A rental firm hires out small quadcopters to people learning and practising freestyle flying by first-person view. It needs a 5-inch FPV quadcopter, supplied ready to fly but without battery, hand controller, goggles or action camera. Pilots hit trees, gates and the ground daily. The firm's one technician repairs aircraft between hires, from a drawer of standard spares that must fit. Flying is outdoors in dry weather, over cut grass and dust, at 0 to 35 °C.

The maker is a small precision machining and moulding shop. It stocks no carbon-fibre laminate and cannot print elastomers.

| Target or limit | Value |
|---|---|
| Yearly volume | 2,000 |
| Works cost | 280 euros at most |
| Mass without battery | 450 g at most |
| Payload on top: battery and action camera | 350 g |
| Thrust, ten-second bursts | at least 5 times the loaded weight |
| Size in its case, propellers and antennas fitted | 350 × 310 × 110 mm at most |
| Supply | six cells, 22.2 V, XT60 plug |
| Propellers | 5-inch, on M5 shafts |
| Motor mounting | four M3 on a 16 mm circle |
| Control boards | M3 on a 30.5 mm square |
| Camera | 19 mm wide, M2 side screws; upward tilt set by hand from 5° or less to 40° or more |
| Broken frame corner, motor unhurt | replaced in 20 minutes with hand tools, no soldering |

The designer's answer:

**What full throttle asks**

At the mass limit the loaded aircraft weighs 800 g. Five times that weight is 0.8 × 9.81 × 5 / 4 = 9.8 N per rotor. I size the drive for 12 N at 30,000 rpm. Thrust rises with the square of speed, so a burst to 35,700 rpm gives 17 N, which becomes the structural load on each arm. The payload then presses on the deck at about 9 g, or 32 N.

**Keeping the blades off the deck**

The blades sweep between 28 and 34 mm above the ground. The deck lies at 32 to 34 mm, so the discs must miss it in plan. With the motors at ±86.5 and ±72 mm, the diagonal is 225 mm and the discs pass 4.3 mm outside the deck's edge. A square layout of the same diagonal puts the motors at ±79.6 mm. Beside the front deck screws its discs would reach in to 16.8 mm from the centre line, where the deck is 18.75 mm wide to each side.

**A frame that breaks in cheap pieces**

A moulded shell needs a large tool. At, say, 30,000 euros over 2,000 aircraft, that is 15 euros each in the first year, so the cost aim sends the frame to flat routed sheet. A one-piece cross would be the simplest sheet frame, but one bad landing would scrap all of it. I use four separate arms, clamped between a floor plate and a nose plate. All four are one pattern, with two turned over, so the firm stocks one spare.

Each arm has two M3 screws into press nuts. Its root is notched round the stack screw's head, and the notch is an open corner, so the arm slides fore or aft past the head and then out. The motor's leads run on top under tape and stay soldered. Changing an arm means unwinding the tape and undoing six screws.

**Why the plates are carbon**

The shop stocks no carbon laminate, but it could cut the plates from phenolic sheet. An arm is 10 × 5 mm and stands 72.5 mm out from the clamping plates to the motor. The stress is 17 × 72.5 / 41.7 mm³ = 30 MPa, which phenolic would bear.

Stiffness is the trouble. With a modulus near 8 GPa the tip would rise 17 × 72.5³ / (3 × 8,000 × 104) = 2.6 mm. With about 50 g at the tip, the arm would ring near 57 Hz, slow enough to upset the flight control. Woven carbon is about six times stiffer along its fibres. The tip then rises 0.4 mm and the arm rings near 140 Hz, which the motors pass at 8,400 rpm, below hover. The shop therefore buys in carbon sheet and routes all the plates from it, the arms and the deck lengthwise along the weave. It cuts them wet, as the dust harms the lungs and conducts.

**Headroom for a tilting camera**

The camera's rear corner swings 13.1 mm about its pivot, which is 19.5 mm above the ground. At 45° of tilt the corner comes down to 6.4 mm. The floor plate's top is at 12 mm and would block it. The floor plate therefore stops short, and the nose plate, with its top at 5 mm, carries the camera. The front standoffs are 26 mm long and the other four 19 mm.

Two side plates hold the camera on M2 screws. The lower pair runs in arc slots whose ends stop the tilt at 0° and 45°. The plates' noses lead the lens by only about 0.5 mm at the worst tilt. A moulded TPU bumper lies under the nose, and a TPU foot under each motor.

**Holding the payload**

Without a strap and a mount the aircraft would not be ready to fly, and could drop its load. A 20 mm hook-and-loop strap holds the battery. It passes under the deck between the stack nuts, and a waist in the deck's edges keeps it from sliding.

The action camera stands ahead of the battery, on a mount printed in PA12 with the three prongs that such cameras commonly fit. Four of the deck's screws hold the mount. An M5 screw clamps the camera, with the same nut as the propellers.

**Four direct-drive rotors**

A bought 2207 stator gives 0.005 N m per ampere: 0.1 N m at its steady 20 A and 0.2 N m at 40 A for ten seconds.

| State | Current | Torque needed |
|---|---|---|
| Hover, 12,000 rpm | 4 A | 0.02 N m |
| 12 N, 30,000 rpm | 27 A | 0.135 N m |
| 17 N, 35,700 rpm | 38 A | 0.19 N m |

At 1,850 rpm per volt, 22.2 V gives 41,000 rpm unloaded, which leaves room for the load's voltage drop. A reducer would add mass and one more thing to break.

The base and bell are turned and milled from 7075. The shaft is 420 stainless, hardened and ground, in two 684 bearings. Lift passes from the nut to the shaft, then through an E-clip and shim into the lower bearing, which bears on a shoulder of the base. Fourteen magnets sit in a mild steel ring, 0.3 mm from the stator.

**Propellers the shop can fill**

Polycarbonate is the tougher choice, but this shop cannot fill it thin enough for a good trailing edge. Glass-filled nylon fills the 0.6 mm edge. Volume pays for two moulds, one for each hand. At 35,700 rpm a 1 g blade centred at 29 mm pulls 400 N. Over about 17 mm² near the root that is some 24 MPa. Thrust bends the blade too; that stress must be added before release, and the root thickened if need be.

**Power and signal**

Four motors at 20 A and 70 % duty draw 56 A from the battery, within the plug's steady 60 A. Bursts can draw up to 160 A, which the plug and leads bear only for seconds. The speed controller is an eight-layer board with four layers of 3 oz copper. The flight controller stands above it on silicone grommets. The stack nuts end 2 mm under the deck.

The battery leads are tied to a saddle on the tail holder, so a tug on the plug goes into the rear standoffs and not the solder. The holder's sockets point several ways, which no plain mould would release, so it is printed in PA12. The tail's capacitor is glued into it, clear of the can's vent. Snap lips would overlap the can by 0.65 mm a side, and the holder's side wall would keep the front one from springing aside. Film covers the inner press nuts and lies under the board's battery terminals. The camera, receiver, video transmitter, antennas and capacitors are bought, and keyed harnesses link the modules.

**Building and mending**

Arm screws stand up through the nose plate, and the arms and floor plate go over them. Bumper, feet and motors follow, then the radios, tail holder, boards, camera, deck, action-camera mount and strap. The arms are taped, and the propellers go on last, after a powered test. Nine solder posts on each side of the speed controller stand outside the upper board, where an iron can reach them.

**Check against the brief**

| Target | Verdict |
|---|---|
| 2,000 a year | Not shown: moulds are needed only for propellers, feet and bumper, but the machine hours for 8,000 each of bases, bells and shafts must be worked out |
| 280 euros | Not costed; flat sheet, one arm pattern and bought stators and radios serve it, and the bought-in carbon sheet weighs against it; to be priced before release |
| 450 g | Likely: 435 g estimated, of which the pieces drawn are 415 g, and leads, copper and board components some 20 g; with only 15 g in hand, the first aircraft must be weighed |
| 350 g payload | Met by calculation. As a point load, 32 × 92 / 4 = 736 N mm on a net 12 × 2 mm section is 92 MPa, close to phenolic's strength but far under carbon's, some 500 MPa. The deck sags 32 × 92³ / (48 × 48,000 × 8) = 1.4 mm, within the 2 mm over the stack nuts; phenolic would sag 8 mm |
| 5 times the loaded weight | 48 N / 7.7 N = 6.2 by calculation; to be tested |
| Case size | Met: about 300 × 272 × 90 mm |
| 22.2 V, XT60 | Met: XT60 plug; capacitors bear 35 V and transistors 40 V, against 25.2 V full |
| 5-inch propellers, M5 | Met: 127 mm |
| Motor and board patterns | Met: M3 on a 16 mm circle and on a 30.5 mm square |
| Camera width and tilt | Met: 19 mm, 0° to 45° |
| Corner in 20 minutes | No soldering; the time is to be tested |
| Daily crashes | Not shown: crash loads on arms, deck and camera mount must be worked out, then drop-tested |

These trade-offs and open points remain:
- A damaged motor needs soldering.
- The bells are open to grit; runs in dust and cut grass must show whether they need screens.
- There is no fuse, as is usual on such aircraft, so a lead crushed in a crash, or chafed through on the carbon, which conducts, can start a fire. The instructions supplied have the battery unplugged after every crash, and the leads checked before it is plugged in again. The firm has still to be asked whether it accepts this or wants a fuse.
- Full-throttle runs on a stand need a fan over the speed controller. Its heat and the motors' in flight at 35 °C are yet to be calculated.

design.py (build123d, millimetres) builds the pieces and their assembly, and ends with product, the parts list, where each made piece names the folder of its shop programs. Its other words: bodies: what moves as one, the first standing still; joins: how the copies of a body hold; joints: a tree, each at 0 in the pose drawn; holds_by: the pair that keeps a setting, or hand, or load; stops: copies that meet at the end of a range; cables: drawn only; order: each copy with the way it comes from, and how far; show: about six seconds of the product at work; in_place: wound, tied or threaded where it sits; yearly: how many are made in a year; spec: the ratings, loads, sizes and flows of such a product; drives: what moves each axis; tools: tool points with their payload; balances: it walks, flies, swims or balances. Part 1 of 2:

FILE: design.py
"""5-inch FPV quadcopter. The nose points to -y, the aircraft's left to +x."""
import math

from build123d import *


BASE = (Align.CENTER, Align.CENTER, Align.MIN)
HANGING = (Align.CENTER, Align.CENTER, Align.MAX)
SIDES = (1, -1)
M2_CLEAR, M3_CLEAR = 2.2, 3.2

# ---- Layout: a 225 mm diagonal
MOTOR_X, MOTOR_Y, ARM_ANGLE = 86.5, 72, 35
# name, side, end, spin (+1 is anticlockwise from above), angle at which a blade stands
ROTORS = [("front left", 1, -1, 1, 56), ("front right", -1, -1, -1, 105), ("rear right", -1, 1, 1, 66), ("rear left", 1, 1, -1, 18)]
PLATE_T, ARM_T, CHEEK_T, BUMPER_T = 2, 5, 2.5, 3
INSIDE_H, WASHER_T, WASHER_D = 20, 1, 7
NOSE_Z = BUMPER_T
ARM_Z = NOSE_Z + PLATE_T
FLOOR_Z = ARM_Z + ARM_T
FLOOR_TOP = FLOOR_Z + PLATE_T
DECK_Z = FLOOR_TOP + INSIDE_H
STANDOFF_D, STANDOFF_THREAD = 5, 7
FRONT_POST, MID_POST, REAR_POST = (14.75, -71), (14.75, -43), (13.5, 49)
LONG_STANDOFF, SHORT_STANDOFF = DECK_Z - WASHER_T - ARM_Z, INSIDE_H - WASHER_T
STACK_PITCH = 30.5  # standard 30.5 x 30.5 M3 stack pattern
VTX_PITCH, VTX_Y, VTX_SIZE = 20, 35, 25  # standard 20 x 20 M2 pattern
CLINCH_HOLE, CLINCH_D, CLINCH_H, CLINCH_SHANK = 4.2, 6.3, 1.5, 1.4  # S-M3-2 press nut, with the long shank; the arm screws end inside these nuts
SPACER_HOLE, SPACER_D, SPACER_H = 3.2, 4.2, 2  # M2 press spacer
ARM_W, ROOT_GAP, ROOT_Y = 10, 0.05, 5.5
ARM_SCREWS = [(78, 0), (100, 5)]  # along the arm from the motor, and across it; the inner one lies ahead of the battery's terminals
HEAD_CLEAR = 6.2  # round the head of an M3 button screw
MOTOR_PCD, CLIP_HOLE = 16, 8  # standard motor mount, four M3 on a 16 mm circle
EDGE_BREAK = 0.3  # on both faces of every plate: a lead-in at holes, slots and tabs, and no sharp edge to chafe a lead

# ---- Camera and its side plates
CAMERA_W = 19  # standard micro camera
CAMERA_Y, CAMERA_Z, CAMERA_TILT, CAMERA_MOST = -77, 19.5, 25, 45
CAMERA_FRONT, CAMERA_BACK, CAMERA_THREAD, LENS_D, LENS_OUT = 3, 9, 4.5, 14, 10
STOP_RADIUS = 6  # the camera's second screw runs in an arc under the pivot, whose ends are the stops
TOP_TAB, LOW_TABS = (-65, -59), [(-80.5, -76), (-64, -57)]
TAB_PLAY, RELIEF_D = 0.2, 1.8
NICK_AT, FACE_SCREWS, FACE_SCREW_D, LENS_RIBS = (-88.6, 22.5), 14.5, 2.2, 30  # the notch in the plates' noses; the square of the camera's case screws

# ---- Motor 2207, 12 teeth and 14 magnets; heights are from the top of the arm
BELL_D, RING_WALL, RING_Z, RING_H, RING_EDGE = 29, 0.9, 3.5, 10, 0.15
RING_BORE, RING_TOP = BELL_D - 2 * RING_WALL, RING_Z + RING_H
RIM_Z, RIM_CHAMFER, SEAT_Z, SEAT_D = 15, 0.8, 18, 12
SERRATIONS, SERRATION_DEEP = 12, 0.25  # V-grooves in the propeller's seat
SPOKES, SPOKE_W, SPOKE_ROOT_Z, WINDOW_IN, WINDOW_OUT, WINDOW_R = 6, 1.4, 16.2, 6.6, 12.2, 1.1
BELL_INSIDE, BELL_CEILING, BELL_BORE = 24.8, 14, 5.5
STATOR_D, STATOR_H, STATOR_Z, STATOR_BORE, YOKE_D = 22, 7, 5.2, 11, 13.4
TEETH, TOOTH_W, SHOE_T, SLOT_MOUTH, END_TURN = 12, 1.6, 0.8, 1.4, 1
STATOR_TOP = STATOR_Z + STATOR_H
POLES, MAGNET_W, NOTCH_W, AIR_GAP, FINGER_H = 14, 4.6, 4.7, 0.3, 1
FLANGE_T, FLANGE_LOBE, FLANGE_WAIST, SHOULDER_D = 3, 3, 7, 12.4
BEARING_BORE, BEARING_D, BEARING_W, INNER_RING_D, BALLS_D, BEARING_STOP_D = 4, 9, 4, 5.6, 1.5, 8  # 684ZZ
JOURNAL_D = BEARING_BORE - 0.01  # ground to a push fit, so that the rotor goes in and lifts out with no load on the balls
PUTTY_W, PUTTY_T, PUTTY_H = 8, 1.2, 1.4
SHAFT_D, SHAFT_TOP, THREAD_L, SHAFT_TAIL = 5, 31.5, 9, 1.8  # standard M5 propeller shaft
COLLAR_D, COLLAR_T, STEP_D, TIP_HOLE_D, TIP_HOLE_L = 7, 1.2, 5.4, 2.5, 5
SHIM_T, CLIP_T, CLIP_D, GROOVE_D, GROOVE_W = 0.2, 0.6, 7, 3.2, 0.65  # DIN 6799; the shim is chosen to leave 0.05 of end play
PRESS, RING_PRESS, BEARING_PRESS, GLUE_GAP, LEAD_IN = 0.02, 0.04, 0.01, 0.03, 0.3
SHAFT_PRESS = 0.035  # h6 in the bell's H7 bore; this fit alone holds the shaft while the propeller's lock nut is run on and off

# ---- Propeller 5 x 3.3 x 3
BLADES, HUB_D, HUB_H, HUB_BORE, DRAFT = 3, 12.2, 6.2, 5.1, 1
CAMBER, TIP_R, ROOT_R = 0.03, 1.6, 1
PIP_AT, PIP_R = (9.5, 1.5, 4), 1.1  # the round pip on each blade's root: the centre and radius of its sphere
# The thinnest wall that fills sets the tip and the rounded trailing edge; it is less in glass-filled nylon than in polycarbonate
EDGE_T, TIP_T = 0.6, 1
# radius, trailing edge (y, z), leading edge (y, z), thickness, and that of the trailing edge; the root swells for the blade's pull, 400 N at 35,700 rpm
BLADE = [(3, -3.4, 2.3, 3.4, 3.5, 3.2, 1.8), (8, -4.2, 1.7, 4.2, 4.1, 2.5, 1.1), (13, -5.6, 1.1, 5.4, 4.7, 1.8, EDGE_T), (19, -7, 0.7, 6.6, 5.2, 1.5, EDGE_T),
         (26, -7.3, 0.7, 7, 5.4, 1.3, EDGE_T), (34, -6.8, 0.9, 6.8, 5.4, 1.15, EDGE_T), (42, -5.9, 1.6, 6.1, 5.4, 1.1, EDGE_T), (50, -4.8, 2.6, 5.1, 5.3, 1.05, EDGE_T),
         (57, -3.7, 3.4, 3.9, 5.2, TIP_T, EDGE_T), (63.5, -2.4, 4.1, 2.4, 5.1, TIP_T, EDGE_T)]
# share of the chord from the nose, and there the shares of the two thicknesses
FOIL = [(0.03, 0.5, 0), (0.13, 0.88, 0), (0.33, 1, 0), (0.58, 0.97, 0.03), (0.8, 0.75, 0.25), (0.93, 0.33, 0.67), (0.983, 0, 0.75)]
NUT_FLANGE, NUT_AF, NUT_H = 11.5, 8, 6  # low M5 flange nut: the shaft stands through its nylon ring

# ---- Foot, tape and bands; measured along the arm from the motor
FOOT_T, SKID_D, SKID_TIP_D, SKID_CORE_D = 2, 9.6, 8, 5
SLEEVE_D, SOFT_PRESS = 5, 0.08  # a metal sleeve carries the clamp of each screw that passes through TPU
SPIGOT_H, PEG_D, PEG_H, PEG_PLAY, FOOT_PEG = 2.5, 2.5, 1.8, 0.2, (-11.5, 0)
LEAD_D = 1.7  # 20 AWG silicone wire
WRAP_FROM, WRAP_TO, TAPE_T = 18, 68, 0.3
LAPS_AT, LAP_W, LAP_ANGLE = (30.5, 44, 56.5), 0.5, 30  # the slanting seams between the tape's turns
BAND_W, BANDS_AT, TIE_W, TIES_AT = 7, (18, 61), 2.5, (36, 49)

# ---- Boards
BOARD_T, BOARD_HOLE, BOARD_R = 1.6, 4, 2.5
# The speed controller's lowest parts over a press nut, its transistors, stand 2.1 clear; a quarter's squeeze of the grommets and a landing at 100 g take 1.5 of that
GROMMET_D, GROMMET_FOOT, GROMMET_LONG, GROMMET_HEAD = 6, 3.5, 3, 0.8
STACK_NUT_H = 3  # low M3 lock nut: the stack screw reaches through its nylon ring
GROMMET_Z = FLOOR_TOP + CLINCH_H
ESC_Z = GROMMET_Z + GROMMET_FOOT
FC_Z = ESC_Z + BOARD_T + 2 * GROMMET_LONG
ESC_W, ESC_FRONT, ESC_REAR, ESC_R, FC_SIZE = 43, -24.5, 22, 1.5, 37
POST_X, POST_PITCH, POSTS, POST_D, POST_H, POST_PIN, POST_HOLE = 19.6, 5, 9, 2.2, 5, 1.7, 1.8
POST_YS = [POST_PITCH * (k - POSTS / 2) for k in range(POSTS)]
BATTERY_X, BATTERY_Y, BATTERY_PITCH, BATTERY_HOLE = 2.5, 18.3, 12, 3.3  # the middle between the battery's terminals
BATTERY_LEAD_D, BATTERY_CORE_D, LEAD_Z = 4.4, 3, ESC_Z + 4.5  # 12 AWG silicone wire with tinned ends
BULK_D, BULK_L, BULK_Y, LEG_Y, LEG_PITCH, LEG_D, LEG_HOLE = 10, 16, 22.5, 20.3, 5, 0.6, 0.9  # the capacitor on those terminals
TAIL_HOLE, TAIL_HOLE_D = (-POST_X, 20.5), 1.2  # plus of the tail's capacitor, beside the post that takes its minus
INSULATOR_W, INSULATOR_FRONT, INSULATOR_T = 23, -14.5, 0.25
SOCKET_DEEP, SOCKET_H, PLUG_OUT, WIRE_D = 4.25, 2.9, 1.8, 0.8  # JST SH, 1 mm pitch
# board, ways, middle of the mouth (x, y), way that it faces (+1 is aft), face of the board (+1 is the top)
SOCKETS = {"controller link": ("esc", 8, (0, -23.8), -1, 1), "speed link": ("fc", 8, (0, -17.8), -1, 1), "camera": ("fc", 4, (8, -17.8), -1, -1),
           "receiver": ("fc", 4, (-8, -17.8), -1, -1), "video": ("fc", 4, (-7, 17.8), 1, 1)}
RX_Y, RX_SIZE, RX_TAPE = -37, (11, 18, 3), 1
VTX_T, VTX_SHIELD, VTX_PLUG, VTX_COAX = 1, (11, 14, 2), (-8.5, 0), (-6, 7)
UFL_D, UFL_H, UFL_CAP_D, UFL_MATED, UFL_TAIL, UFL_AXIS = 2, 1.25, 3, 2.3, 3, 1.3  # U.FL socket and right-angle plug
COAX_D, LOOP_R, LOOP_X = 1.4, 5.5, 9  # the video pigtail is 60 long, and lies in a service loop
RATED_AMPS, PEAK_AMPS, TORQUE_PER_AMP = 20, 40, 0.005  # of a motor, steady and for ten seconds; N m

# ---- Tail
CAPACITOR_D, CAPACITOR_L, CAPACITOR_Y, CAPACITOR_Z, CAN_EDGE = 10, 25, 62.5, 13, 0.5
HOLDER_WALL, HOLDER_PLAY, HOLDER_HALF, COLLAR_H = 1.5, 0.3, 13, 9
HOLDER_GRIP, VENT_D = 0.1, 7.5  # the sockets are so much under the antennas that they hold; the bore of the cradle's shoulder
FEED_D, FEED_HOLE, WHIP_FLOOR = 1.1, 1.4, 1  # a receiver antenna's coaxial lead leaves through the floor of its socket
SADDLE_TOP, SADDLE_L, TIE_AT, STRAP_W, STRAP_T, TIE_HEAD = 5.6, 12, -9, 2.5, 1, (3.2, 4, 4.5)  # across and along the SMA jack; 2.5 mm cable tie
SMA_Y, SMA_Z, SMA_RISE, SMA_D, SMA_HOLE, SMA_PITCH, SMA_PLATE, SMA_AF = 60, 24.5, 35, 6.35, 6.6, 0.706, 2.5, 8  # SMA, 1/4-36 UNS
SMA_POCKET = SMA_AF + 0.1  # keys the jack's hexagon against the antenna's coupling nut
SMA_BARREL, SMA_NUT_T, SMA_TAIL, COUPLING_FROM, COUPLING_L = 11, 2, 7, 5.5, 8
STEM_D, STEM_L, STEM_BEND, STEM_BEND_R = 3.4, 63, 32, 20
CAP_D, CAP_TOP_D, CAP_H, CAP_NECK, CAP_DISH_D, CAP_DISH = 25, 22, 14, 6, 14, 0.4
WHIP_ROOT, WHIP_TIP, WHIP_D, BALL_D, WHIP_GRIP = (7, 57, 24), (20, 81, 22), 1.9, 6, 8
XT60_SIZE, XT60_PINS, XT60_PIN_D, SHEATH_L = (15.6, 8.1, 11), 7.2, 3.5, 7  # XT60 plug
XT60_AT, XT60_LEAN, XT60_TWIST, XT60_GRIP = (8.5, 65, 40), 36, -42, (8, 0.3, 6)


def on_arm(along, across, side=1, end=1):
    """Plan position of a point given from the motor toward the body, and across the arm toward the aircraft's cross axis."""
    cos, sin = math.cos(math.radians(ARM_ANGLE)), math.sin(math.radians(ARM_ANGLE))
    return side * (MOTOR_X - along * cos + across * sin), end * (MOTOR_Y - along * sin - across * cos)


def to_arm(x, y):
    """The reverse of on_arm, for the rear left arm."""
    cos, sin = math.cos(math.radians(ARM_ANGLE)), math.sin(math.radians(ARM_ANGLE))
    return (MOTOR_X - x) * cos + (MOTOR_Y - y) * sin, (MOTOR_Y - y) * cos - (MOTOR_X - x) * sin


def pair(x, y):
    return [(side * x, y) for side in SIDES]


def square(pitch, y=0):
    return [(side * pitch / 2, y + end * pitch / 2) for end in SIDES for side in SIDES]


def flipped(corners):
    return [(-x, y, r) for x, y, r in reversed(corners)]


def both_sides(half):
    return half + flipped(half)


def rounded(corners):
    """A face from corners (x, y, radius)."""
    if sum(a[0] * b[1] - b[0] * a[1] for a, b in zip(corners, corners[1:] + corners[:1])) < 0:
        corners = corners[::-1]
    with BuildSketch() as shape:
        Polygon(*[c[:2] for c in corners], align=None)
        for x, y, radius in corners:
            if radius:
                fillet(shape.vertices().sort_by_distance((x, y, 0))[0], radius)
    return shape.sketch


def section(points):
    """The half section (r, z) of a round piece, ready to revolve about z."""
    with BuildSketch(Plane.XZ) as shape:
        Polygon(*points, align=None)
    return shape.sketch


STACK_HOLES, VTX_HOLES = square(STACK_PITCH), square(VTX_PITCH, VTX_Y)
ARM_HOLES = [on_arm(*hole, side, end) for _, side, end, _, _ in ROTORS for hole in ARM_SCREWS]
MOTOR_HOLES = square(MOTOR_PCD * math.sqrt(0.5))
DECK_HOLES = pair(*FRONT_POST) + pair(*MID_POST) + pair(*REAR_POST)
CHEEK_X = (CAMERA_W + CHEEK_T) / 2

# ---- What holds the payload
BELT_W, BELT_T, BELT_X, BELT_Y = 20, 1.5, 14.5, 1.6  # the battery's strap: it lies in the deck's waist, and passes under the deck between the stack nuts
MOUNT_SIZE, MOUNT_T, MOUNT_Y, MOUNT_AXIS = (36.5, 35), 3, (FRONT_POST[1] + MID_POST[1]) / 2, 12
PRONG_W, PRONG_T, PRONG_PITCH, PRONG_HOLE = 14.7, 3, 6.2, 5.3  # the three prongs that action cameras commonly fit, on an M5 screw
PRONG_SIDE = PRONG_PITCH + PRONG_T / 2

# ---- Outlines, as corners (x, y, radius); of symmetric ones the half at +x
DECK_EDGE = [(18.75, -75.5, 4), (18.75, -67, 4), (17.5, -64.5, 4), (17.5, -56, 2), (16, -54, 2), (16, -50.5, 2), (18.75, -47, 3), (18.75, -39, 8), (18, -33, 8),
             (18, -17, 6), (BELT_X, -10, 6), (BELT_X, 13, 6), (18, 21, 4), (18, 29, 6), (16.5, 35, 10), (17.5, 45, 6), (17.5, 53, 4), (10, 53, 3), (7.5, 51.5, 3)]
DECK_CENTRE_WINDOWS = [both_sides([(4.5, -52.5, 0.9), (4.5, -44, 1), (6.5, -37.5, 0.9), (2, -41, 1.5)]), [(0, -5.5, 0.9), (6, 0.5, 0.9), (0, 6.5, 0.9), (-6, 0.5, 0.9)]]
DECK_SIDE_WINDOWS = [[(10.5, -28, 0.9), (11, -13.5, 0.9), (4, -18, 1.2), (6, -22.5, 1.5)], [(2.5, 9.5, 0.9), (8, 4, 0.9), (11, 6.5, 0.9), (11, 18, 0.9)],
                     [(2, 25.5, 0.9), (7, 19, 0.9), (13, 25, 0.9), (2.5, 35, 0.9)]]
DECK_CENTRE_SLOTS, DECK_SLOT_W = [(-72.5, 9), (-68, 5)], 1.8  # y, length
DECK_SIDE_SLOTS = [[(13.5, -56), (8.8, -50), (10, -46.5)], [(13, 32), (6, 40), (9, 43)]]  # their hooked middle lines
DECK_ROUND_HOLES, DECK_ROUND_D = [(0, -62.5), (0, 44.5)], 3
REAR_EAR = [(*on_arm(84, 8.5), 6), (*on_arm(72.5, 6.5), 4.5), (*on_arm(72.5, -6.5), 4.5)]
FRONT_EAR = [(x, -y, r) for x, y, r in reversed(REAR_EAR)]
WAIST = [(20, -11, 8), (20, 11, 8)]
FLOOR_EDGE = [(19, -48, 4), (19, -37.5, 2), *FRONT_EAR, *WAIST, *REAR_EAR, (17.5, 37.5, 2), (17.5, 55.5, 3)]
NOSE_EDGE = [(15.5, -83.5, 2.5), (15.5, -78, 3), (19, -74, 3), (19, -68, 4), (17, -62, 8), (17, -39, 4), *FRONT_EAR, *WAIST, *REAR_EAR, (11, 28, 6)]
CENTRE_WINDOW = both_sides([(3, -6, 1.5), (6, 0, 1.5), (3, 6, 1.5)])
FLOOR_WINDOWS = [CENTRE_WINDOW, both_sides([(5, 30, 2), (5, 42, 2)])]
NOSE_WINDOWS = [CENTRE_WINDOW, both_sides([(4, -70, 2), (5.5, -55, 2)]), both_sides([(7, -48, 2), (4, -33, 2)])]
# the arm's motor pad: (along, across, radius), from the shank round to the tip
PAD_EDGE = [(10.5, 6, 2), (9.5, 11, 3), (2.8, 11, 2.5), (0, 8.6, 2), (-2.8, 11, 2.5), (-9.5, 11, 3.5), (-11, 5.5, 2), (-16, 3.5, 2.5)]
PAD = PAD_EDGE + [(s, -t, r) for s, t, r in reversed(PAD_EDGE)]
# the root is notched round the stack screw's head, so that an arm slides out once its own two screws are out
NOTCH_X, NOTCH_Y = (STACK_PITCH - HEAD_CLEAR) / 2, (STACK_PITCH + HEAD_CLEAR) / 2
ARM_ROOT = [(70, -ARM_W / 2, 20), (76, -6, 20), (*to_arm(ROOT_GAP, 18.7), 0.5), (*to_arm(ROOT_GAP, ROOT_Y), 0.5), (*to_arm(NOTCH_X, ROOT_Y), 2.5),
            (*to_arm(NOTCH_X, NOTCH_Y), HEAD_CLEAR / 2), (*to_arm(24.5, NOTCH_Y), 4), (70, ARM_W / 2, 20)]
# the camera plate: (y, z, radius)
CHEEK_NOSE = [(-76, DECK_Z - 1.2, 2), (-88, 27, 4), (-89.5, 18, 10), (-88, 9.5, 6), (-84, ARM_Z, 1)]
CHEEK_BACK, CHEEK_BEVEL = -52, 0.6  # the bevel runs round the nose, on both faces
CHEEK_WINDOWS = [[(-85.5, 22.5, 0.9), (-81.5, 21, 0.9), (-76, 27, 0.9), (-84.5, 25.5, 0.9)], [(-86, 14.5, 0.9), (-84, 8, 0.9), (-76.5, 9.5, 0.9), (-82, 11.5, 0.9)],
                 [(-65, 12, 1.5), (-56, 14, 1.5), (-56, 24, 1.5), (-65, 26, 1.5)]]
BUMPER_EDGE = [(6.5, -84.5, 0.8), (6.5, -89, 1), (15.5, -89, 1), (15.5, -79, 2), (19.5, -74.5, 3), (19.5, -66, 4), (10, -66, 3), (7, -75, 3)]
LUG_STEP, LUG_STEP_AT = (6, 2.5), (11, -85)  # a step on each lug covers the nose plate's edge
HEAD_POCKET_H, BUMPER_PEG = 2, (5, -79.5)


def tab_slot(first, last):
    """The slot for a camera plate's tab, with reliefs for its square corners."""
    with BuildSketch() as slot:
        with Locations((CHEEK_X, (first + last) / 2)):
            Rectangle(CHEEK_T + TAB_PLAY, last - first + TAB_PLAY)
            with GridLocations(1, last - first + TAB_PLAY - RELIEF_D, 1, 2):
                SlotCenterToCenter(CHEEK_T + TAB_PLAY - 0.6, RELIEF_D)
        mirror(about=Plane.YZ)
    return slot.sketch


def make_deck():
    with BuildPart() as deck:
        with BuildSketch():
            add(rounded(both_sides(DECK_EDGE)))
            for window in DECK_CENTRE_WINDOWS + DECK_SIDE_WINDOWS + [flipped(w) for w in DECK_SIDE_WINDOWS]:
                add(rounded(window), mode=Mode.SUBTRACT)
            for y, length in DECK_CENTRE_SLOTS:
                with Locations((0, y)):
                    SlotOverall(length, DECK_SLOT_W, mode=Mode.SUBTRACT)
            for (x0, y0), (x1, y1) in [leg for slot in DECK_SIDE_SLOTS for leg in zip(slot, slot[1:])]:
                for side in SIDES:
                    SlotCenterPoint((side * (x0 + x1) / 2, (y0 + y1) / 2), (side * x1, y1), DECK_SLOT_W, mode=Mode.SUBTRACT)
            add(tab_slot(*TOP_TAB), mode=Mode.SUBTRACT)
        extrude(amount=PLATE_T)
        with Locations(*DECK_HOLES):
            Hole(M3_CLEAR / 2)
        with Locations(*DECK_ROUND_HOLES):
            Hole(DECK_ROUND_D / 2)
    return deck.part


def make_floor_plate():
    with BuildPart() as plate:
        with BuildSketch():
            add(rounded(both_sides(FLOOR_EDGE)))
            for window in FLOOR_WINDOWS:
                add(rounded(window), mode=Mode.SUBTRACT)
        extrude(amount=PLATE_T)
        with Locations(*pair(*MID_POST), *pair(*REAR_POST)):
            Hole(M3_CLEAR / 2)
        with Locations(*ARM_HOLES, *STACK_HOLES):
            Hole(CLINCH_HOLE / 2)
        with Locations(*VTX_HOLES):
            Hole(SPACER_HOLE / 2)
    return plate.part


def make_nose_plate():
    with BuildPart() as plate:
        with BuildSketch():
            add(rounded(both_sides(NOSE_EDGE)))
            for window in NOSE_WINDOWS:
                add(rounded(window), mode=Mode.SUBTRACT)
            for tab in LOW_TABS:
                add(tab_slot(*tab), mode=Mode.SUBTRACT)
        extrude(amount=PLATE_T)
        with Locations(*pair(*FRONT_POST), *ARM_HOLES):
            Hole(M3_CLEAR / 2)
        with Locations(*STACK_HOLES):  # the stack screws pass through, and bear on the floor plate alone
            Hole(HEAD_CLEAR / 2)
        with Locations(*pair(*BUMPER_PEG)):
            Hole(PEG_D / 2)
    return plate.part


def make_arm():
    """The motor stands at the origin and the shank runs along +x; two of the four are turned over."""
    with BuildPart() as arm:
        extrude(rounded([(16, ARM_W / 2, 6), *PAD, (16, -ARM_W / 2, 6), *ARM_ROOT]), amount=ARM_T)
        with Locations(*MOTOR_HOLES, *ARM_SCREWS):
            Hole(M3_CLEAR / 2)
        with Locations(FOOT_PEG):
            Hole(PEG_D / 2)
        Hole(CLIP_HOLE / 2)
    return arm.part


def cheek_bevel_line():
    """A face round the whole camera plate that shares its nose; its flanks run on straight, off the plate, where the bevel fades out."""
    (top, low), far = [[a + (a - b) / 2 for a, b in zip(end[:2], before)] for end, before in (CHEEK_NOSE[:2], CHEEK_NOSE[:-3:-1])], 2 * PLATE_T
    return rounded([(*top, 0), *CHEEK_NOSE[1:-1], (*low, 0), (low[0], ARM_Z - far, 0), (CHEEK_BACK + far, ARM_Z - far, 0), (CHEEK_BACK + far, DECK_Z + far, 0), (top[0], DECK_Z + far, 0)])


def make_camera_plate():
    """Drawn flat: its x is the aircraft's y, and its y the height."""
    step = TOP_TAB[0] - RELIEF_D / 2
    with BuildPart() as bevelled:
        extrude(cheek_bevel_line(), amount=CHEEK_T)
        chamfer(bevelled.edges().filter_by(Plane.XY), CHEEK_BEVEL)
    with BuildPart() as plate:
        with BuildSketch():
            add(rounded([*CHEEK_NOSE, (CHEEK_BACK, ARM_Z, 1), (CHEEK_BACK, DECK_Z, 1), (step, DECK_Z, 0), (step, CHEEK_NOSE[0][1], 0)]))
            for (first, last), z, way in [(TOP_TAB, DECK_Z, 1)] + [(tab, ARM_Z, -1) for tab in LOW_TABS]:
                with Locations(((first + last) / 2, z)):
                    RectangleRounded(last - first, 2 * PLATE_T, 0.4)
                    with Locations((0, -way * 0.5)), GridLocations(last - first + RELIEF_D, 1, 2, 1):
                        SlotCenterToCenter(1.2, RELIEF_D, rotation=90, mode=Mode.SUBTRACT)
            for window in CHEEK_WINDOWS:
                add(rounded(window), mode=Mode.SUBTRACT)
            with Locations(NICK_AT):
                Circle(RELIEF_D / 2, mode=Mode.SUBTRACT)
            with BuildLine(mode=Mode.PRIVATE):
                track = CenterArc((CAMERA_Y, CAMERA_Z), STOP_RADIUS, -91, 2 - CAMERA_MOST)
            SlotArc(track, M2_CLEAR, mode=Mode.SUBTRACT)
        extrude(amount=CHEEK_T)
        add(bevelled.part, mode=Mode.INTERSECT)
        with Locations((CAMERA_Y, CAMERA_Z)):
            Hole(M2_CLEAR / 2)
    return plate.part


def standoff(length):
    """Tapped M3 at both ends; the tap drill runs through."""
    with BuildPart() as post:
        Cylinder(STANDOFF_D / 2, length, align=BASE)
        chamfer(post.edges().filter_by(GeomType.CIRCLE), 0.2)
        Hole(2.5 / 2)
        with Locations((0, 0, STANDOFF_THREAD / 2), (0, 0, length - STANDOFF_THREAD / 2)):
            Cylinder(3 / 2, STANDOFF_THREAD, mode=Mode.SUBTRACT)
    return post.part


def make_long_standoff():
    return standoff(LONG_STANDOFF)


def make_short_standoff():
    return standoff(SHORT_STANDOFF)


def make_motor_base():
    tube, seat, stop, c = (STATOR_BORE - GLUE_GAP) / 2, (BEARING_D - BEARING_PRESS) / 2, BEARING_STOP_D / 2, LEAD_IN
    with BuildPart() as base:
        with BuildSketch() as flange:
            Circle(FLANGE_WAIST)
            for angle in (45, -45):
                SlotCenterToCenter(MOTOR_PCD, 2 * FLANGE_LOBE, rotation=angle)
            fillet([v for v in flange.vertices() if abs(math.hypot(v.X, v.Y) - FLANGE_WAIST) < 0.01], 2.2)
        extrude(amount=FLANGE_T)
        revolve(section([(0, 0), (SHOULDER_D / 2, 0), (SHOULDER_D / 2, STATOR_Z), (tube, STATOR_Z), (tube, STATOR_TOP - c), (tube - c, STATOR_TOP), (0, STATOR_TOP)]), Axis.Z)
        revolve(section([(0, 0), (seat + c, 0), (seat, c), (seat, BEARING_W), (stop, BEARING_W), (stop, STATOR_TOP - BEARING_W), (seat, STATOR_TOP - BEARING_W),
                         (seat, STATOR_TOP - c), (seat + c, STATOR_TOP), (0, STATOR_TOP)]), Axis.Z, mode=Mode.SUBTRACT)
        with Locations(*MOTOR_HOLES):
            Hole(3 / 2)
    return base.part


def bell_window():
    with BuildSketch() as window:
        Circle(WINDOW_OUT)
        Circle(WINDOW_IN, mode=Mode.SUBTRACT)
        with PolarLocations(0, SPOKES):
            Rectangle(BELL_D, SPOKE_W, align=(Align.MIN, Align.CENTER), mode=Mode.SUBTRACT)
        fillet(window.vertices(), WINDOW_R)
    return window.sketch


def make_bell():
    rim, spigot, bore, low, c = BELL_D / 2, (RING_BORE + RING_PRESS) / 2, BELL_BORE / 2, STATOR_TOP - FINGER_H, LEAD_IN
    with BuildPart() as bell:
        revolve(section([(bore, BELL_CEILING + c), (bore, SEAT_Z), (SEAT_D / 2 - c, SEAT_Z), (SEAT_D / 2, SEAT_Z - c), (SEAT_D / 2, SPOKE_ROOT_Z + 0.5), (SEAT_D / 2 + 0.5, SPOKE_ROOT_Z),
                         (WINDOW_OUT, RIM_Z), (rim - RIM_CHAMFER, RIM_Z), (rim, RIM_Z - RIM_CHAMFER), (rim, RING_TOP), (spigot, RING_TOP), (spigot, low + c), (spigot - c, low),
                         (BELL_INSIDE / 2, low), (BELL_INSIDE / 2, BELL_CEILING), (bore + c, BELL_CEILING)]), Axis.Z)
        extrude(bell_window(), amount=SEAT_Z, mode=Mode.SUBTRACT)
        with Locations((0, 0, STATOR_TOP)), PolarLocations(RING_BORE / 2, POLES):  # the fingers between these notches space the magnets
            Box(4, NOTCH_W, 2 * FINGER_H, align=HANGING, mode=Mode.SUBTRACT)
        with BuildSketch(Plane.YZ) as vee:
            with Locations((0, SEAT_Z)):
                RegularPolygon(SERRATION_DEEP, 4)
        groove = extrude(vee.sketch, amount=WINDOW_IN, mode=Mode.PRIVATE)
        with PolarLocations(0, SERRATIONS, start_angle=180 / SERRATIONS):  # the propeller's hub beds into them
            add(groove, mode=Mode.SUBTRACT)
    return bell.part


def make_flux_ring():
    with BuildPart() as ring:
        Cylinder(BELL_D / 2, RING_H, align=BASE)
        Hole(RING_BORE / 2)
        chamfer(ring.edges().filter_by(GeomType.CIRCLE), RING_EDGE)
    return ring.part


def make_shaft():
    journal, groove, seat, top, c = JOURNAL_D / 2, GROOVE_D / 2, (BELL_BORE + SHAFT_PRESS) / 2, SHAFT_D / 2, LEAD_IN
    clip_top, clip_low, collar = -SHIM_T, -SHIM_T - GROOVE_W, BELL_CEILING - COLLAR_T
    with BuildPart() as shaft:
        revolve(section([(0, -SHAFT_TAIL), (journal - c, -SHAFT_TAIL), (journal, c - SHAFT_TAIL), (journal, clip_low), (groove, clip_low), (groove, clip_top), (journal, clip_top),
                         (journal, STATOR_TOP), (STEP_D / 2, STATOR_TOP), (STEP_D / 2, collar), (COLLAR_D / 2, collar), (COLLAR_D / 2, BELL_CEILING), (seat, BELL_CEILING),
                         (seat, SEAT_Z - 0.7), (top, SEAT_Z - 0.2), (top, SHAFT_TOP - 0.5), (top - 0.5, SHAFT_TOP), (0, SHAFT_TOP)]), Axis.Z)
        with Locations((0, 0, SHAFT_TOP)):
            Hole(TIP_HOLE_D / 2, TIP_HOLE_L)
    return shaft.part


def mean_line(u, y0, z0, y1, z1):
    """The point of a blade's cambered mean line at the share u of its chord, from the leading edge (y1, z1) to the trailing edge (y0, z0)."""
    return y1 + (y0 - y1) * u, z1 + (z0 - z1) * u + 4 * CAMBER * (y1 - y0) * u * (1 - u)


def aerofoil(radius, y0, z0, y1, z1, thick, edge):
    """A blade's section: a round nose, thickest at a third of the chord, tapering to the trailing edge."""
    back, face = ([(y, z + way * (full * thick + thin * edge) / 2) for u, full, thin in FOIL for y, z in [mean_line(u, y0, z0, y1, z1)]] for way in SIDES)
    points = [*face[3:], (y0, z0), *back[::-1], (y1, z1), *face[:3]]
    with BuildSketch(Plane.YZ.offset(radius)) as foil:
        make_face([Edge.make_spline([Vector(p) for p in points], periodic=True, parameters=list(range(len(points) + 1)))])
    return foil.sketch


def make_propeller():
    """Turns anticlockwise, seen from above. The hub is solid: it takes the blades' pull, and 1 N m on the nut presses it with only 10 MPa."""
    tip, half = BLADE[-1][0], BLADE[-1][3]
    with BuildPart() as blade:
        loft([aerofoil(*row) for row in BLADE])
        with BuildSketch():
            with Locations((tip, 0)):
                Rectangle(6, 4 * half)
            add(rounded([(tip - 4, -half - 1.4, 0), (tip - 0.1, -half + 0.2, TIP_R), (tip - 0.1, half - 0.2, TIP_R), (tip - 4, half + 1.4, 0)]), mode=Mode.SUBTRACT)
        extrude(amount=HUB_H, mode=Mode.SUBTRACT)
        with Locations(PIP_AT):
            Sphere(PIP_R)
    with BuildPart() as propeller:
        Cone(HUB_D / 2, HUB_D / 2 - HUB_H * math.tan(math.radians(DRAFT)), HUB_H, align=BASE, rotation=(0, 0, 180 / BLADES))
        with PolarLocations(0, BLADES):
            add(blade.part)
        fillet(propeller.edges(Select.NEW), ROOT_R)
        Hole(HUB_BORE / 2)
    return propeller.part


def make_reverse_propeller():
    with BuildPart() as propeller:
        add(mirror(make_propeller(), Plane.XZ, mode=Mode.PRIVATE))
    return propeller.part


def peg(hole, height):
    """It locates a soft piece in a hole of a plate."""
    with BuildPart() as part:
        Cylinder((hole - PEG_PLAY) / 2, height, align=BASE)
        chamfer(part.edges().group_by(Axis.Z)[-1], LEAD_IN)
    return part.part


def make_foot():
    """Its top, which lies against the arm, is z = 0. The spigot centres it, and takes a landing's shear; the peg clocks it."""
    with BuildPart() as foot:
        extrude(rounded(PAD), amount=-FOOT_T)
        revolve(section([(0, -FOOT_T), (0, -ARM_Z), (SKID_TIP_D / 2, -ARM_Z), (SKID_D / 2, -FOOT_T)]), Axis.Z)
        fillet(foot.edges().group_by(Axis.Z)[0], 1)
        add(peg(CLIP_HOLE, SPIGOT_H))
        with Locations(FOOT_PEG):
            add(peg(PEG_D, PEG_H))
        with Locations(*MOTOR_HOLES):
            Hole((SLEEVE_D - SOFT_PRESS) / 2)
        with Locations((0, 0, SPIGOT_H)):
            Cone(SKID_CORE_D / 2 - 0.5, SKID_CORE_D / 2, SPIGOT_H + ARM_Z - FOOT_T, align=HANGING, mode=Mode.SUBTRACT)
    return foot.part


def make_bumper():
    with BuildPart() as bumper:
        extrude(rounded(both_sides(BUMPER_EDGE)), amount=BUMPER_T)
        with BuildSketch(Plane.XY.offset(BUMPER_T)):
            with Locations(*pair(*LUG_STEP_AT)):
                RectangleRounded(*LUG_STEP, 0.6)
        extrude(amount=PLATE_T - 0.2, taper=3)
        with Locations(*[(x, y, BUMPER_T) for x, y in pair(*BUMPER_PEG)]):
            add(peg(PEG_D, PEG_H))
        with Locations(*pair(*FRONT_POST)):
            Hole((SLEEVE_D - SOFT_PRESS) / 2)
            Cylinder(HEAD_CLEAR / 2, HEAD_POCKET_H, align=BASE, mode=Mode.SUBTRACT)
    return bumper.part


def make_action_mount():
    """It lies on the deck, whose top is z = 0, under four of the deck's screws."""
    half, top = PRONG_W / 2, MOUNT_AXIS + PRONG_W / 2
    prong = rounded([(-half, 0, 0), (half, 0, 0), (half, top, 7), (-half, top, 7)])
    with BuildPart() as mount:
        with BuildSketch():
            RectangleRounded(*MOUNT_SIZE, 3.5)
        extrude(amount=MOUNT_T)
        for k in (-1, 0, 1):
            extrude(Plane.YZ.offset(k * PRONG_PITCH - PRONG_T / 2).location * prong, amount=PRONG_T, dir=(1, 0, 0))
        with Locations((0, 0, MOUNT_AXIS)):
            Cylinder(PRONG_HOLE / 2, 4 * PRONG_PITCH, rotation=(0, 90, 0), mode=Mode.SUBTRACT)
        with Locations(*[(x, y - MOUNT_Y) for x, y in DECK_HOLES[:4]]):
            Hole(M3_CLEAR / 2)
    return mount.part


# z runs along the video antenna, and y is up across it
SMA_PLANE = Plane((0, SMA_Y, SMA_Z), x_dir=(-1, 0, 0), z_dir=(0, math.cos(math.radians(SMA_RISE)), math.sin(math.radians(SMA_RISE))))
WHIP_PLANES = [Plane(root, z_dir=tip - root) for root, tip in ([Vector(side * x, y, z) for x, y, z in (WHIP_ROOT, WHIP_TIP)] for side in SIDES)]
WHIP_L = (Vector(WHIP_TIP) - Vector(WHIP_ROOT)).length
CAPACITOR_PLANE = Plane((0, CAPACITOR_Y, CAPACITOR_Z), x_dir=(0, 0, 1), z_dir=(1, 0, 0))
XT60_PLANE = Plane(Pos(XT60_AT) * Rot(-XT60_LEAN, 0, 0) * Rot(0, 0, XT60_TWIST))


# The battery's leads lie on the holder's saddle, as far apart as their plug's pins; z runs along them, from the middle of their tie
SADDLE_PLANE = Plane(SMA_PLANE.location * Pos(-BATTERY_X, SADDLE_TOP, TIE_AT))
TIED_W = XT60_PINS + BATTERY_LEAD_D


def make_tail_holder():
    """Two closed collars ring the rear standoffs, and the deck's washers shut them in. 
    The antennas' sockets grip what they hold, against a shoulder; the capacitor is glued into its cradle, against another."""
    top, front, collar = DECK_Z - WASHER_T, REAR_POST[1] + STANDOFF_D / 2 + HOLDER_PLAY, (STANDOFF_D - SOFT_PRESS) / 2
    socket, end, mouth, c = (WHIP_D - HOLDER_GRIP) / 2, CAPACITOR_L / 2, CAPACITOR_L / 2 + HOLDER_WALL, LEAD_IN
    cradle, wide, collars = (CAPACITOR_D + HOLDER_PLAY) / 2, 2 * (HOLDER_HALF - HOLDER_WALL), [Pos(x, y, top) for x, y in pair(*REAR_POST)]
    from_top = (Align.CENTER, Align.MAX, Align.MAX)
    with BuildPart() as whip_bore:
        revolve(section([(0, -WHIP_FLOOR), (FEED_HOLE / 2, -WHIP_FLOOR), (FEED_HOLE / 2, 0), (socket, 0), (socket, WHIP_GRIP - c), (socket + c, WHIP_GRIP),
                         (socket + c, WHIP_GRIP + 3), (0, WHIP_GRIP + 3)]), Axis.Z)
    with BuildPart() as cradle_bore:  # the shoulder leaves the can's vent open
        revolve(section([(0, -mouth), (cradle + c, -mouth), (cradle, c - mouth), (cradle, end), (VENT_D / 2, end), (VENT_D / 2, mouth), (0, mouth)]), Axis.Z)
    with BuildPart() as holder:
        with BuildSketch(Plane.YZ.offset(HOLDER_HALF)):
            Polygon((front, FLOOR_TOP), (CAPACITOR_Y, FLOOR_TOP), (CAPACITOR_Y + 2, SMA_Z - 3), (SMA_Y - 1, SMA_Z + 4), (front + 2, top), (front, top), align=None)
        extrude(amount=-2 * HOLDER_WALL)
        with BuildSketch(Plane.XY.offset(top)):  # a web leads both halves of the collar into the cheek
            with Locations(REAR_POST):
                Circle(collar + HOLDER_WALL)
            with Locations((HOLDER_HALF - HOLDER_WALL, front + 2)):
                Rectangle(2 * HOLDER_WALL, 1, align=(Align.CENTER, Align.MAX))
            make_hull()
        extrude(amount=-COLLAR_H)
        mirror(about=Plane.YZ)
        with Locations(CAPACITOR_PLANE):
            Cylinder(CAPACITOR_D / 2 + HOLDER_WALL, 2 * mouth)
        with Locations(SMA_PLANE * Pos(0, SADDLE_TOP, SMA_PLATE)):  # the jack's plate, and the saddle ahead of it
            Box(wide, 15.5, SMA_PLATE + SMA_NUT_T, align=from_top)
            Box(wide, HOLDER_WALL, SMA_PLATE + SADDLE_L, align=from_top)
        with Locations(SADDLE_PLANE):  # a rib keeps plus from minus, and the tie passes through two slots
            Box(XT60_PINS - BATTERY_LEAD_D - HOLDER_PLAY, BATTERY_LEAD_D / 2 + 1, 2 * STRAP_W, align=(Align.CENTER, Align.MIN, Align.CENTER))
            with GridLocations(TIED_W + STRAP_T + HOLDER_PLAY, 1, 2, 1):
                Box(STRAP_T + HOLDER_PLAY, 2 * HOLDER_WALL + 1, STRAP_W + HOLDER_PLAY, mode=Mode.SUBTRACT)
        with Locations(*[plane.offset(-WHIP_FLOOR) for plane in WHIP_PLANES]):
            Cylinder(WHIP_D / 2 + HOLDER_WALL, WHIP_FLOOR + WHIP_GRIP, align=BASE)
        with Locations(*WHIP_PLANES):
            add(whip_bore.part, mode=Mode.SUBTRACT)
        with Locations(*collars):
            Cylinder(collar, COLLAR_H, align=HANGING, mode=Mode.SUBTRACT)
            with Locations((0, 0, -COLLAR_H)):
                Cone(collar + c, collar, c, align=BASE, mode=Mode.SUBTRACT)
                Cylinder(collar + c, COLLAR_H, align=HANGING, mode=Mode.SUBTRACT)
        with Locations(CAPACITOR_PLANE):
            add(cradle_bore.part, mode=Mode.SUBTRACT)
        with Locations(SMA_PLANE):
            Cylinder(SMA_HOLE / 2, SMA_PLATE, align=BASE, mode=Mode.SUBTRACT)
        with BuildSketch(SMA_PLANE):
            RegularPolygon(SMA_POCKET / 2, 6, major_radius=False)
        extrude(amount=-SMA_NUT_T, mode=Mode.SUBTRACT)
    return holder.part


POST_PLACES = [(side * POST_X, y) for side in SIDES for y in POST_YS]
BATTERY_HOLES = [(BATTERY_X + x, y) for x, y in pair(BATTERY_PITCH / 2, BATTERY_Y)]  # plus, minus
LEG_HOLES = [(BATTERY_X + x, y) for x, y in pair(LEG_PITCH / 2, LEG_Y)]


def make_speed_controller():
    with BuildPart() as board:
        with BuildSketch():
            with Locations((0, (ESC_FRONT + ESC_REAR) / 2)):
                RectangleRounded(ESC_W, ESC_REAR - ESC_FRONT, ESC_R)
        extrude(amount=BOARD_T)
        with Locations(*STACK_HOLES):
            Hole(BOARD_HOLE / 2)
        with Locations(*POST_PLACES):
            Hole(POST_HOLE / 2)
        with Locations(*BATTERY_HOLES):
            Hole(BATTERY_HOLE / 2)
        with Locations(*LEG_HOLES):
            Hole(LEG_HOLE / 2)
        with Locations(TAIL_HOLE):
            Hole(TAIL_HOLE_D / 2)
    return board.part


def make_flight_controller():
    with BuildPart() as board:
        with BuildSketch():
            RectangleRounded(FC_SIZE, FC_SIZE, BOARD_R)
        extrude(amount=BOARD_T)
        with Locations(*STACK_HOLES):
            Hole(BOARD_HOLE / 2)
    return board.part


# ---- Bought parts
def ring(outside, bore, height):
    with BuildPart() as part:
        Cylinder(outside / 2, height, align=BASE)
        Hole(bore / 2)
    return part.part


def screw(d, length, head_d, head_h, key, button):
    with BuildPart() as part:
        with BuildSketch(Plane.XZ):
            with BuildLine():
                shank = Polyline((0, head_h), (0, -length), (0.38 * d, -length), (d / 2, 0.12 * d - length), (d / 2, 0), (head_d / 2, 0), (head_d / 2, 0.25 if button else head_h - 0.2))
                crown = RadiusArc(shank @ 1, (0.45 * d, head_h), -d) if button else Line(shank @ 1, (head_d / 2 - 0.2, head_h))
                Line(crown @ 1, shank @ 0)
            make_face()
        revolve(axis=Axis.Z)
        with BuildSketch(Plane.XY.offset(head_h)):
            RegularPolygon(key / 2, 6, major_radius=False)
        extrude(amount=-0.6 * head_h, mode=Mode.SUBTRACT)
    return part.part


def make_button_screw(length):
    return screw(3, length, 5.7, 1.65, 2, True)


def make_cap_screw(length):
    return screw(2, length, 3.8, 2, 1.5, False)


def make_mount_bolt():
    return screw(5, 25, 9.5, 2.75, 3, True)


def nut(across, bore, profile):
    """A hexagon cut to a turned profile."""
    with BuildPart() as part:
        with BuildSketch():
            RegularPolygon(across / 2, 6, major_radius=False)
        extrude(amount=profile[-1][1])
        revolve(section([(bore / 2, 0), *profile, (bore / 2, profile[-1][1])]), Axis.Z, mode=Mode.INTERSECT)
    return part.part


def make_stack_nut():
    return nut(5.5, 3, [(2.7, 0), (3.3, 0.3), (3.3, 1.5), (2.6, 1.8), (2.6, 2.7), (2.2, STACK_NUT_H)])


def make_propeller_nut():
    with BuildPart() as part:
        add(nut(NUT_AF, SHAFT_D, [(4.8, 0), (4.8, 3.8), (3.9, 4.4), (3.9, 5.1), (3.6, 5.7), (3, NUT_H)]))
        revolve(section([(SHAFT_D / 2, 0), (NUT_FLANGE / 2, 0), (NUT_FLANGE / 2, 0.8), (3.8, 1.8), (SHAFT_D / 2, 1.8)]), Axis.Z)
    return part.part


def make_press_nut():
    with BuildPart() as part:
        revolve(section([(1.5, -CLINCH_SHANK), (CLINCH_HOLE / 2, -CLINCH_SHANK), (CLINCH_HOLE / 2, 0), (CLINCH_D / 2, 0), (CLINCH_D / 2, CLINCH_H), (1.5, CLINCH_H)]), Axis.Z)
    return part.part


def make_press_spacer():
    with BuildPart() as part:
        revolve(section([(1, -1.8), (SPACER_HOLE / 2, -1.8), (SPACER_HOLE / 2, 0), (SPACER_D / 2, 0), (SPACER_D / 2, SPACER_H), (1, SPACER_H)]), Axis.Z)
    return part.part


def ball_track(play):
    """A bearing's balls are drawn as one ring with its outer race, and run in the groove of the inner"""
    with BuildPart() as track:
        with Locations((0, 0, BEARING_W / 2)):
            Torus((BEARING_BORE + BEARING_D) / 4, BALLS_D / 2 + play)
    return track.part


def make_outer_ring():
    with BuildPart() as part:
        add([ring(BEARING_D, INNER_RING_D + 0.1, BEARING_W), ball_track(0)])
    return part.part


def make_inner_ring():
    with BuildPart() as part:
        add(ring(INNER_RING_D, BEARING_BORE, BEARING_W))
        add(ball_track(0.03), mode=Mode.SUBTRACT)
    return part.part


def make_e_clip():
    with BuildPart() as clip:
        with BuildSketch():
            Circle(CLIP_D / 2)
            Circle(GROOVE_D / 2, mode=Mode.SUBTRACT)
            Polygon((0, -1.35), (1, -1.35), (4, -1.7), (4, 1.7), (1, 1.35), (0, 1.35), align=None, mode=Mode.SUBTRACT)
        extrude(amount=CLIP_T)
    return clip.part


def make_stator_core():
    with BuildPart() as core:
        with BuildSketch():
            Circle(STATOR_D / 2)
            Circle(STATOR_D / 2 - SHOE_T, mode=Mode.SUBTRACT)
            with PolarLocations(STATOR_D / 2, TEETH, start_angle=180 / TEETH):
                Rectangle(3, SLOT_MOUTH, mode=Mode.SUBTRACT)
            Circle(YOKE_D / 2)
            with PolarLocations(0, TEETH):
                Rectangle((STATOR_D - SHOE_T) / 2, TOOTH_W, align=(Align.MIN, Align.CENTER))
            Circle(STATOR_BORE / 2, mode=Mode.SUBTRACT)
        extrude(amount=STATOR_H)
    return core.part


def make_winding():
    """Twelve coils, AabBCcaABbcC, and the ring of cross-overs under them; z = 0 is the core's underside."""
    inner, outer = YOKE_D / 2 + 0.1, STATOR_D / 2 - SHOE_T - 0.35
    with BuildPart() as coil:
        for radius, wide in ((inner, 3.3), (outer, 4.8)):
            with BuildSketch(Plane.YZ.offset(radius)):
                RectangleRounded(wide, STATOR_H + 2 * END_TURN, 1.4)
        loft()
        Box(STATOR_D, TOOTH_W, STATOR_H, mode=Mode.SUBTRACT)
    with BuildPart() as winding:
        with Locations((0, 0, STATOR_H / 2)), PolarLocations(0, TEETH):
            add(coil.part)
        with Locations((0, 0, 0.2 - END_TURN)):
            add(ring(2 * inner + 2, 2 * inner + 0.6, 0.7))
    return winding.part

def make_magnet():
    """Built about the motor's axis."""
    with BuildPart() as magnet:
        with BuildSketch():
            Circle(RING_BORE / 2 - GLUE_GAP)
            Circle(STATOR_D / 2 + AIR_GAP, mode=Mode.SUBTRACT)
            Rectangle(BELL_D, MAGNET_W, align=(Align.MIN, Align.CENTER), mode=Mode.INTERSECT)
        extrude(amount=STATOR_H)
    return magnet.part


def make_putty():
    """Each rotor is balanced dynamically to G6.3, 0.04 g mm, by a dab of epoxy in the ring's skirt; its size and place vary. Built about the motor's axis."""
    with BuildPart() as putty:
        with BuildSketch():
            Circle(RING_BORE / 2)
            Circle(RING_BORE / 2 - PUTTY_T, mode=Mode.SUBTRACT)
            Rectangle(BELL_D, PUTTY_W, align=(Align.MIN, Align.CENTER), mode=Mode.INTERSECT)
        extrude(amount=-PUTTY_H)
    return putty.part


def grommet(below, above):
    """z = 0 is the board's underside."""
    r, waist, bore, top = GROMMET_D / 2, BOARD_HOLE / 2, 1.55, BOARD_T + above
    with BuildPart() as part:
        revolve(section([(bore, -below), (r - 0.4, -below), (r, 0.4 - below), (r, 0), (waist, 0), (waist, BOARD_T), (r, BOARD_T), (r, top - 0.4), (r - 0.4, top), (bore, top)]), Axis.Z)
    return part.part


def make_solder_post():
    with BuildPart() as post:
        Cylinder(POST_D / 2, POST_H, align=BASE)
        chamfer(post.edges().group_by(Axis.Z)[-1], 0.3)
        Cylinder(POST_PIN / 2, BOARD_T + 0.3, align=HANGING)
    return post.part


def plug_nose(ways, grip=0):
    """The keyed section of a JST SH plug, in the mouth of its socket."""
    with BuildSketch(Plane.XZ) as nose:
        with Locations((0, 0.9), (0, 1.9)):
            Rectangle(ways + 0.4, 1)
        with Locations((0, 0.8)):
            Rectangle(ways + 1 + grip, 0.8)
    return nose.sketch


def make_socket(ways):
    """The mouth is at y = 0 and faces -y."""
    with BuildPart() as socket:
        Box(ways + 2, SOCKET_DEEP, SOCKET_H, align=(Align.CENTER, Align.MIN, Align.MIN))
        extrude(plug_nose(ways), amount=3.2, dir=(0, 1, 0), mode=Mode.SUBTRACT)
    return socket.part


def make_plug(ways):
    with BuildPart() as plug:
        with Locations((0, 0, SOCKET_H / 2)):
            Box(ways + 1.6, PLUG_OUT, SOCKET_H - 0.4, align=(Align.CENTER, Align.MAX, Align.CENTER))
        extrude(plug_nose(ways, 2 * PRESS), amount=3.2, dir=(0, 1, 0))
    return plug.part


CAMERA_SOCKET = Pos(0, CAMERA_BACK, 2) * Rot(0, 0, 180)
VTX_SOCKET = Pos(*VTX_PLUG, VTX_T + SOCKET_DEEP) * Rot(0, 0, 90) * Rot(-90, 0, 0) * Pos(0, 0, -SOCKET_H / 2)


def make_camera():
    """The pivot is the x axis, and the lens looks along -y."""
    r = LENS_D / 2
    with BuildPart() as lens:
        revolve(section([(0, 0), (r - 1, 0), (r - 1, 4.5), (r, 5), (r, LENS_OUT - 0.6), (r - 0.6, LENS_OUT), (r - 1.6, LENS_OUT), (r - 1.9, LENS_OUT - 0.5), (4.6, LENS_OUT - 0.5),
                         (4.4, LENS_OUT - 0.9), (3.9, LENS_OUT - 0.9), (3.6, LENS_OUT - 1.4), (0, LENS_OUT - 1.4)]), Axis.Z)
        with Locations((0, 0, 4.5)), PolarLocations(r, LENS_RIBS):  # the focusing ring's knurl
            Box(0.4, 0.4, 2.5, rotation=(0, 0, 45), align=BASE, mode=Mode.SUBTRACT)
    with BuildPart() as case_screw:  # what is cut away round a sunk head, and its cross
        add(ring(FACE_SCREW_D + 0.4, FACE_SCREW_D, 0.6))
        for angle in (0, 90):
            Box(1.4, 0.3, 0.6, rotation=(0, 0, angle), align=BASE)
    with BuildPart() as camera:
        with BuildSketch(Plane.XZ.offset(CAMERA_FRONT)):
            RectangleRounded(CAMERA_W, CAMERA_W, 2.5)
        extrude(amount=-CAMERA_FRONT - CAMERA_BACK)
        chamfer(camera.edges().group_by(Axis.Y)[0], 0.6)
        add(lens.part, rotation=(90, 0, 0))
        with Locations(*[Pos(x, -CAMERA_FRONT, z) * Rot(-90, 0, 0) for x, z in square(FACE_SCREWS)]):
            add(case_screw.part, mode=Mode.SUBTRACT)
        with Locations(*[Pos(side * CAMERA_W / 2, 0, -drop) * Rot(0, side * 90, 0) for drop in (0, STOP_RADIUS) for side in SIDES]):
            Hole(2 / 2, CAMERA_THREAD)
        extrude(CAMERA_SOCKET * plug_nose(4), amount=3.2, dir=(0, -1, 0), mode=Mode.SUBTRACT)
    return camera.part


def make_lens():
    """The front glass of the camera."""
    with BuildPart() as glass:
        with BuildSketch(Plane.XZ):
            with BuildLine():
                edge = Polyline((0, 1), (0, 0), (3.4, 0), (3.4, 0.2))
                RadiusArc(edge @ 1, edge @ 0, -7.7)
            make_face()
        revolve(axis=Axis.Z)
    return glass.part


def make_video_transmitter():
    with BuildPart() as unit:
        with BuildSketch():
            RectangleRounded(VTX_SIZE, VTX_SIZE, 2.5)
        extrude(amount=VTX_T)
        with Locations(*square(VTX_PITCH)):
            Hole(M2_CLEAR / 2)
        with Locations((2, -2.5, VTX_T)):
            Box(*VTX_SHIELD, align=BASE)
        with Locations((*VTX_COAX, VTX_T)):
            Cylinder(UFL_D / 2, UFL_H, align=BASE)
        add(VTX_SOCKET * make_socket(4))
    return unit.part


def make_coax_plug():
    """z = 0 is the transmitter's board, and the cable leaves along +x."""
    with BuildPart() as plug:
        with Locations((0, 0, UFL_MATED)):
            Cylinder(UFL_CAP_D / 2, UFL_MATED - 0.3, align=HANGING)
        with Locations((UFL_TAIL / 2, 0, UFL_AXIS)):
            Cylinder(COAX_D / 2 + 0.2, UFL_TAIL, rotation=(0, 90, 0))
        Cylinder((UFL_D - PRESS) / 2, UFL_H, align=BASE, mode=Mode.SUBTRACT)
    return plug.part


def make_receiver():
    with BuildPart() as unit:
        Box(*RX_SIZE, align=BASE)
        fillet(unit.edges().filter_by(Axis.Y), 0.8)
    return unit.part


def make_receiver_tape():
    with BuildPart() as tape:
        Box(RX_SIZE[0] - 2, RX_SIZE[1] - 2, RX_TAPE, align=BASE)
    return tape.part


def can(d, length):
    """An electrolytic capacitor about its middle; the leads leave at -z."""
    r, end = d / 2, length / 2
    with BuildPart() as part:
        revolve(section([(0, -end), (r - CAN_EDGE, -end), (r, CAN_EDGE - end), (r, end - CAN_EDGE), (r - CAN_EDGE, end), (r - 1.4, end), (r - 1.4, end - 0.3), (0, end - 0.3)]), Axis.Z)
    return part.part


def make_capacitor():
    return can(CAPACITOR_D, CAPACITOR_L)


# The bulk capacitor nests between the battery's leads
BULK_RISE = math.sqrt(((BULK_D + BATTERY_LEAD_D) / 2) ** 2 - (BATTERY_PITCH / 2) ** 2)
BULK_PLANE = Plane((BATTERY_X, BULK_Y + BULK_L / 2, LEAD_Z + BULK_RISE), x_dir=(-1, 0, 0), z_dir=(0, 1, 0))
BULK_BAND = -4  # its tape lies near the legs, ahead of the video pigtail's loop


def make_bulk_capacitor():
    z = BULK_PLANE.origin.Z
    with BuildPart() as capacitor:
        with Locations(BULK_PLANE):
            add(can(BULK_D, BULK_L))
        for x, y in LEG_HOLES:
            with BuildLine():
                FilletPolyline((x, y, ESC_Z - 0.2), (x, y, z), (x, BULK_Y + 1, z), radius=1)
            with BuildSketch(Plane((x, y, ESC_Z - 0.2))):
                Circle(LEG_D / 2)
            sweep()
    return capacitor.part


def make_capacitor_band():
    """Tape round the bulk capacitor and both leads, about the capacitor's axis."""
    lead, far = BATTERY_LEAD_D / 2, (BULK_D + BATTERY_LEAD_D) / 2
    slope = math.atan2(BULK_RISE, BATTERY_PITCH / 2) + math.asin((BULK_D / 2 - lead) / far)  # of the flanks, which touch both circles
    foot, low = BATTERY_PITCH / 2 + lead / math.tan(slope / 2), -BULK_RISE - lead
    with BuildPart() as band:
        with BuildSketch():
            held = rounded([(foot, low, lead), (0, low + foot * math.tan(slope), BULK_D / 2), (-foot, low, lead)])
            offset(held, amount=TAPE_T)
            add(held, mode=Mode.SUBTRACT)
        extrude(amount=BAND_W / 2, both=True)
    return band.part


def make_insulator():
    with BuildPart() as film:
        with BuildSketch():
            with Locations((0, (INSULATOR_FRONT + ESC_REAR) / 2)):
                RectangleRounded(INSULATOR_W, ESC_REAR - INSULATOR_FRONT, ESC_R)
        extrude(amount=INSULATOR_T)
    return film.part


def make_sma_jack():
    with BuildPart() as jack:
        with BuildSketch():
            RegularPolygon(SMA_AF / 2, 6, major_radius=False)
        extrude(amount=-SMA_NUT_T)
        Cylinder(SMA_D / 2, SMA_BARREL, align=BASE)
        Cylinder(2, SMA_TAIL, align=HANGING)
    return jack.part


def make_sma_nut():
    return nut(SMA_AF, SMA_D, [(4, 0), (4.7, 0.4), (4.7, SMA_NUT_T - 0.4), (4, SMA_NUT_T)])


def make_video_antenna():
    """z = 0 is the face of the holder's plate; the semi-rigid stem is bent up under the cap."""
    with BuildPart() as cap:
        revolve(section([(0, 0), (4, 0), (4.5, 0.5), (4.5, 2), (4, 2.3), (4, CAP_NECK - 2), (7, CAP_NECK), (CAP_D / 2 - 0.6, CAP_NECK), (CAP_D / 2, CAP_NECK + 0.6),
                         (CAP_D / 2, CAP_NECK + 2), (CAP_D / 2 - 0.6, CAP_NECK + 2.4), (CAP_TOP_D / 2, CAP_NECK + CAP_H), (0, CAP_NECK + CAP_H)]), Axis.Z)
        fillet(cap.edges().group_by(Axis.Z)[-1], 2.2)
        with Locations((0, 0, CAP_NECK + CAP_H)):
            Hole(CAP_DISH_D / 2, CAP_DISH)
    with BuildPart() as antenna:
        with BuildLine(Plane.YZ) as stem:
            straight = Line((0, SMA_BARREL), (0, STEM_L))
            bend = JernArc(straight @ 1, straight % 1, STEM_BEND_R, -STEM_BEND)
        with BuildSketch(Plane.XY.offset(SMA_BARREL)):
            Circle(STEM_D / 2)
        sweep()
        with Locations(Plane(stem.wire() @ 1, z_dir=stem.wire() % 1).offset(-1)):
            add(cap.part)
        with BuildSketch(Plane.XY.offset(COUPLING_FROM)):
            RegularPolygon(SMA_AF / 2, 6, major_radius=False)
        extrude(amount=COUPLING_L)
        with Locations((0, 0, COUPLING_FROM + COUPLING_L)):
            Cone(2.8, STEM_D / 2 + 0.2, 5, align=BASE)
        Cylinder(SMA_D / 2, SMA_BARREL, align=BASE, mode=Mode.SUBTRACT)
    return antenna.part


def make_whip():
    with BuildPart() as whip:
        Cylinder(WHIP_D / 2, WHIP_L, align=BASE)
        with Locations((0, 0, WHIP_L)):
            Sphere(BALL_D / 2)
    return whip.part
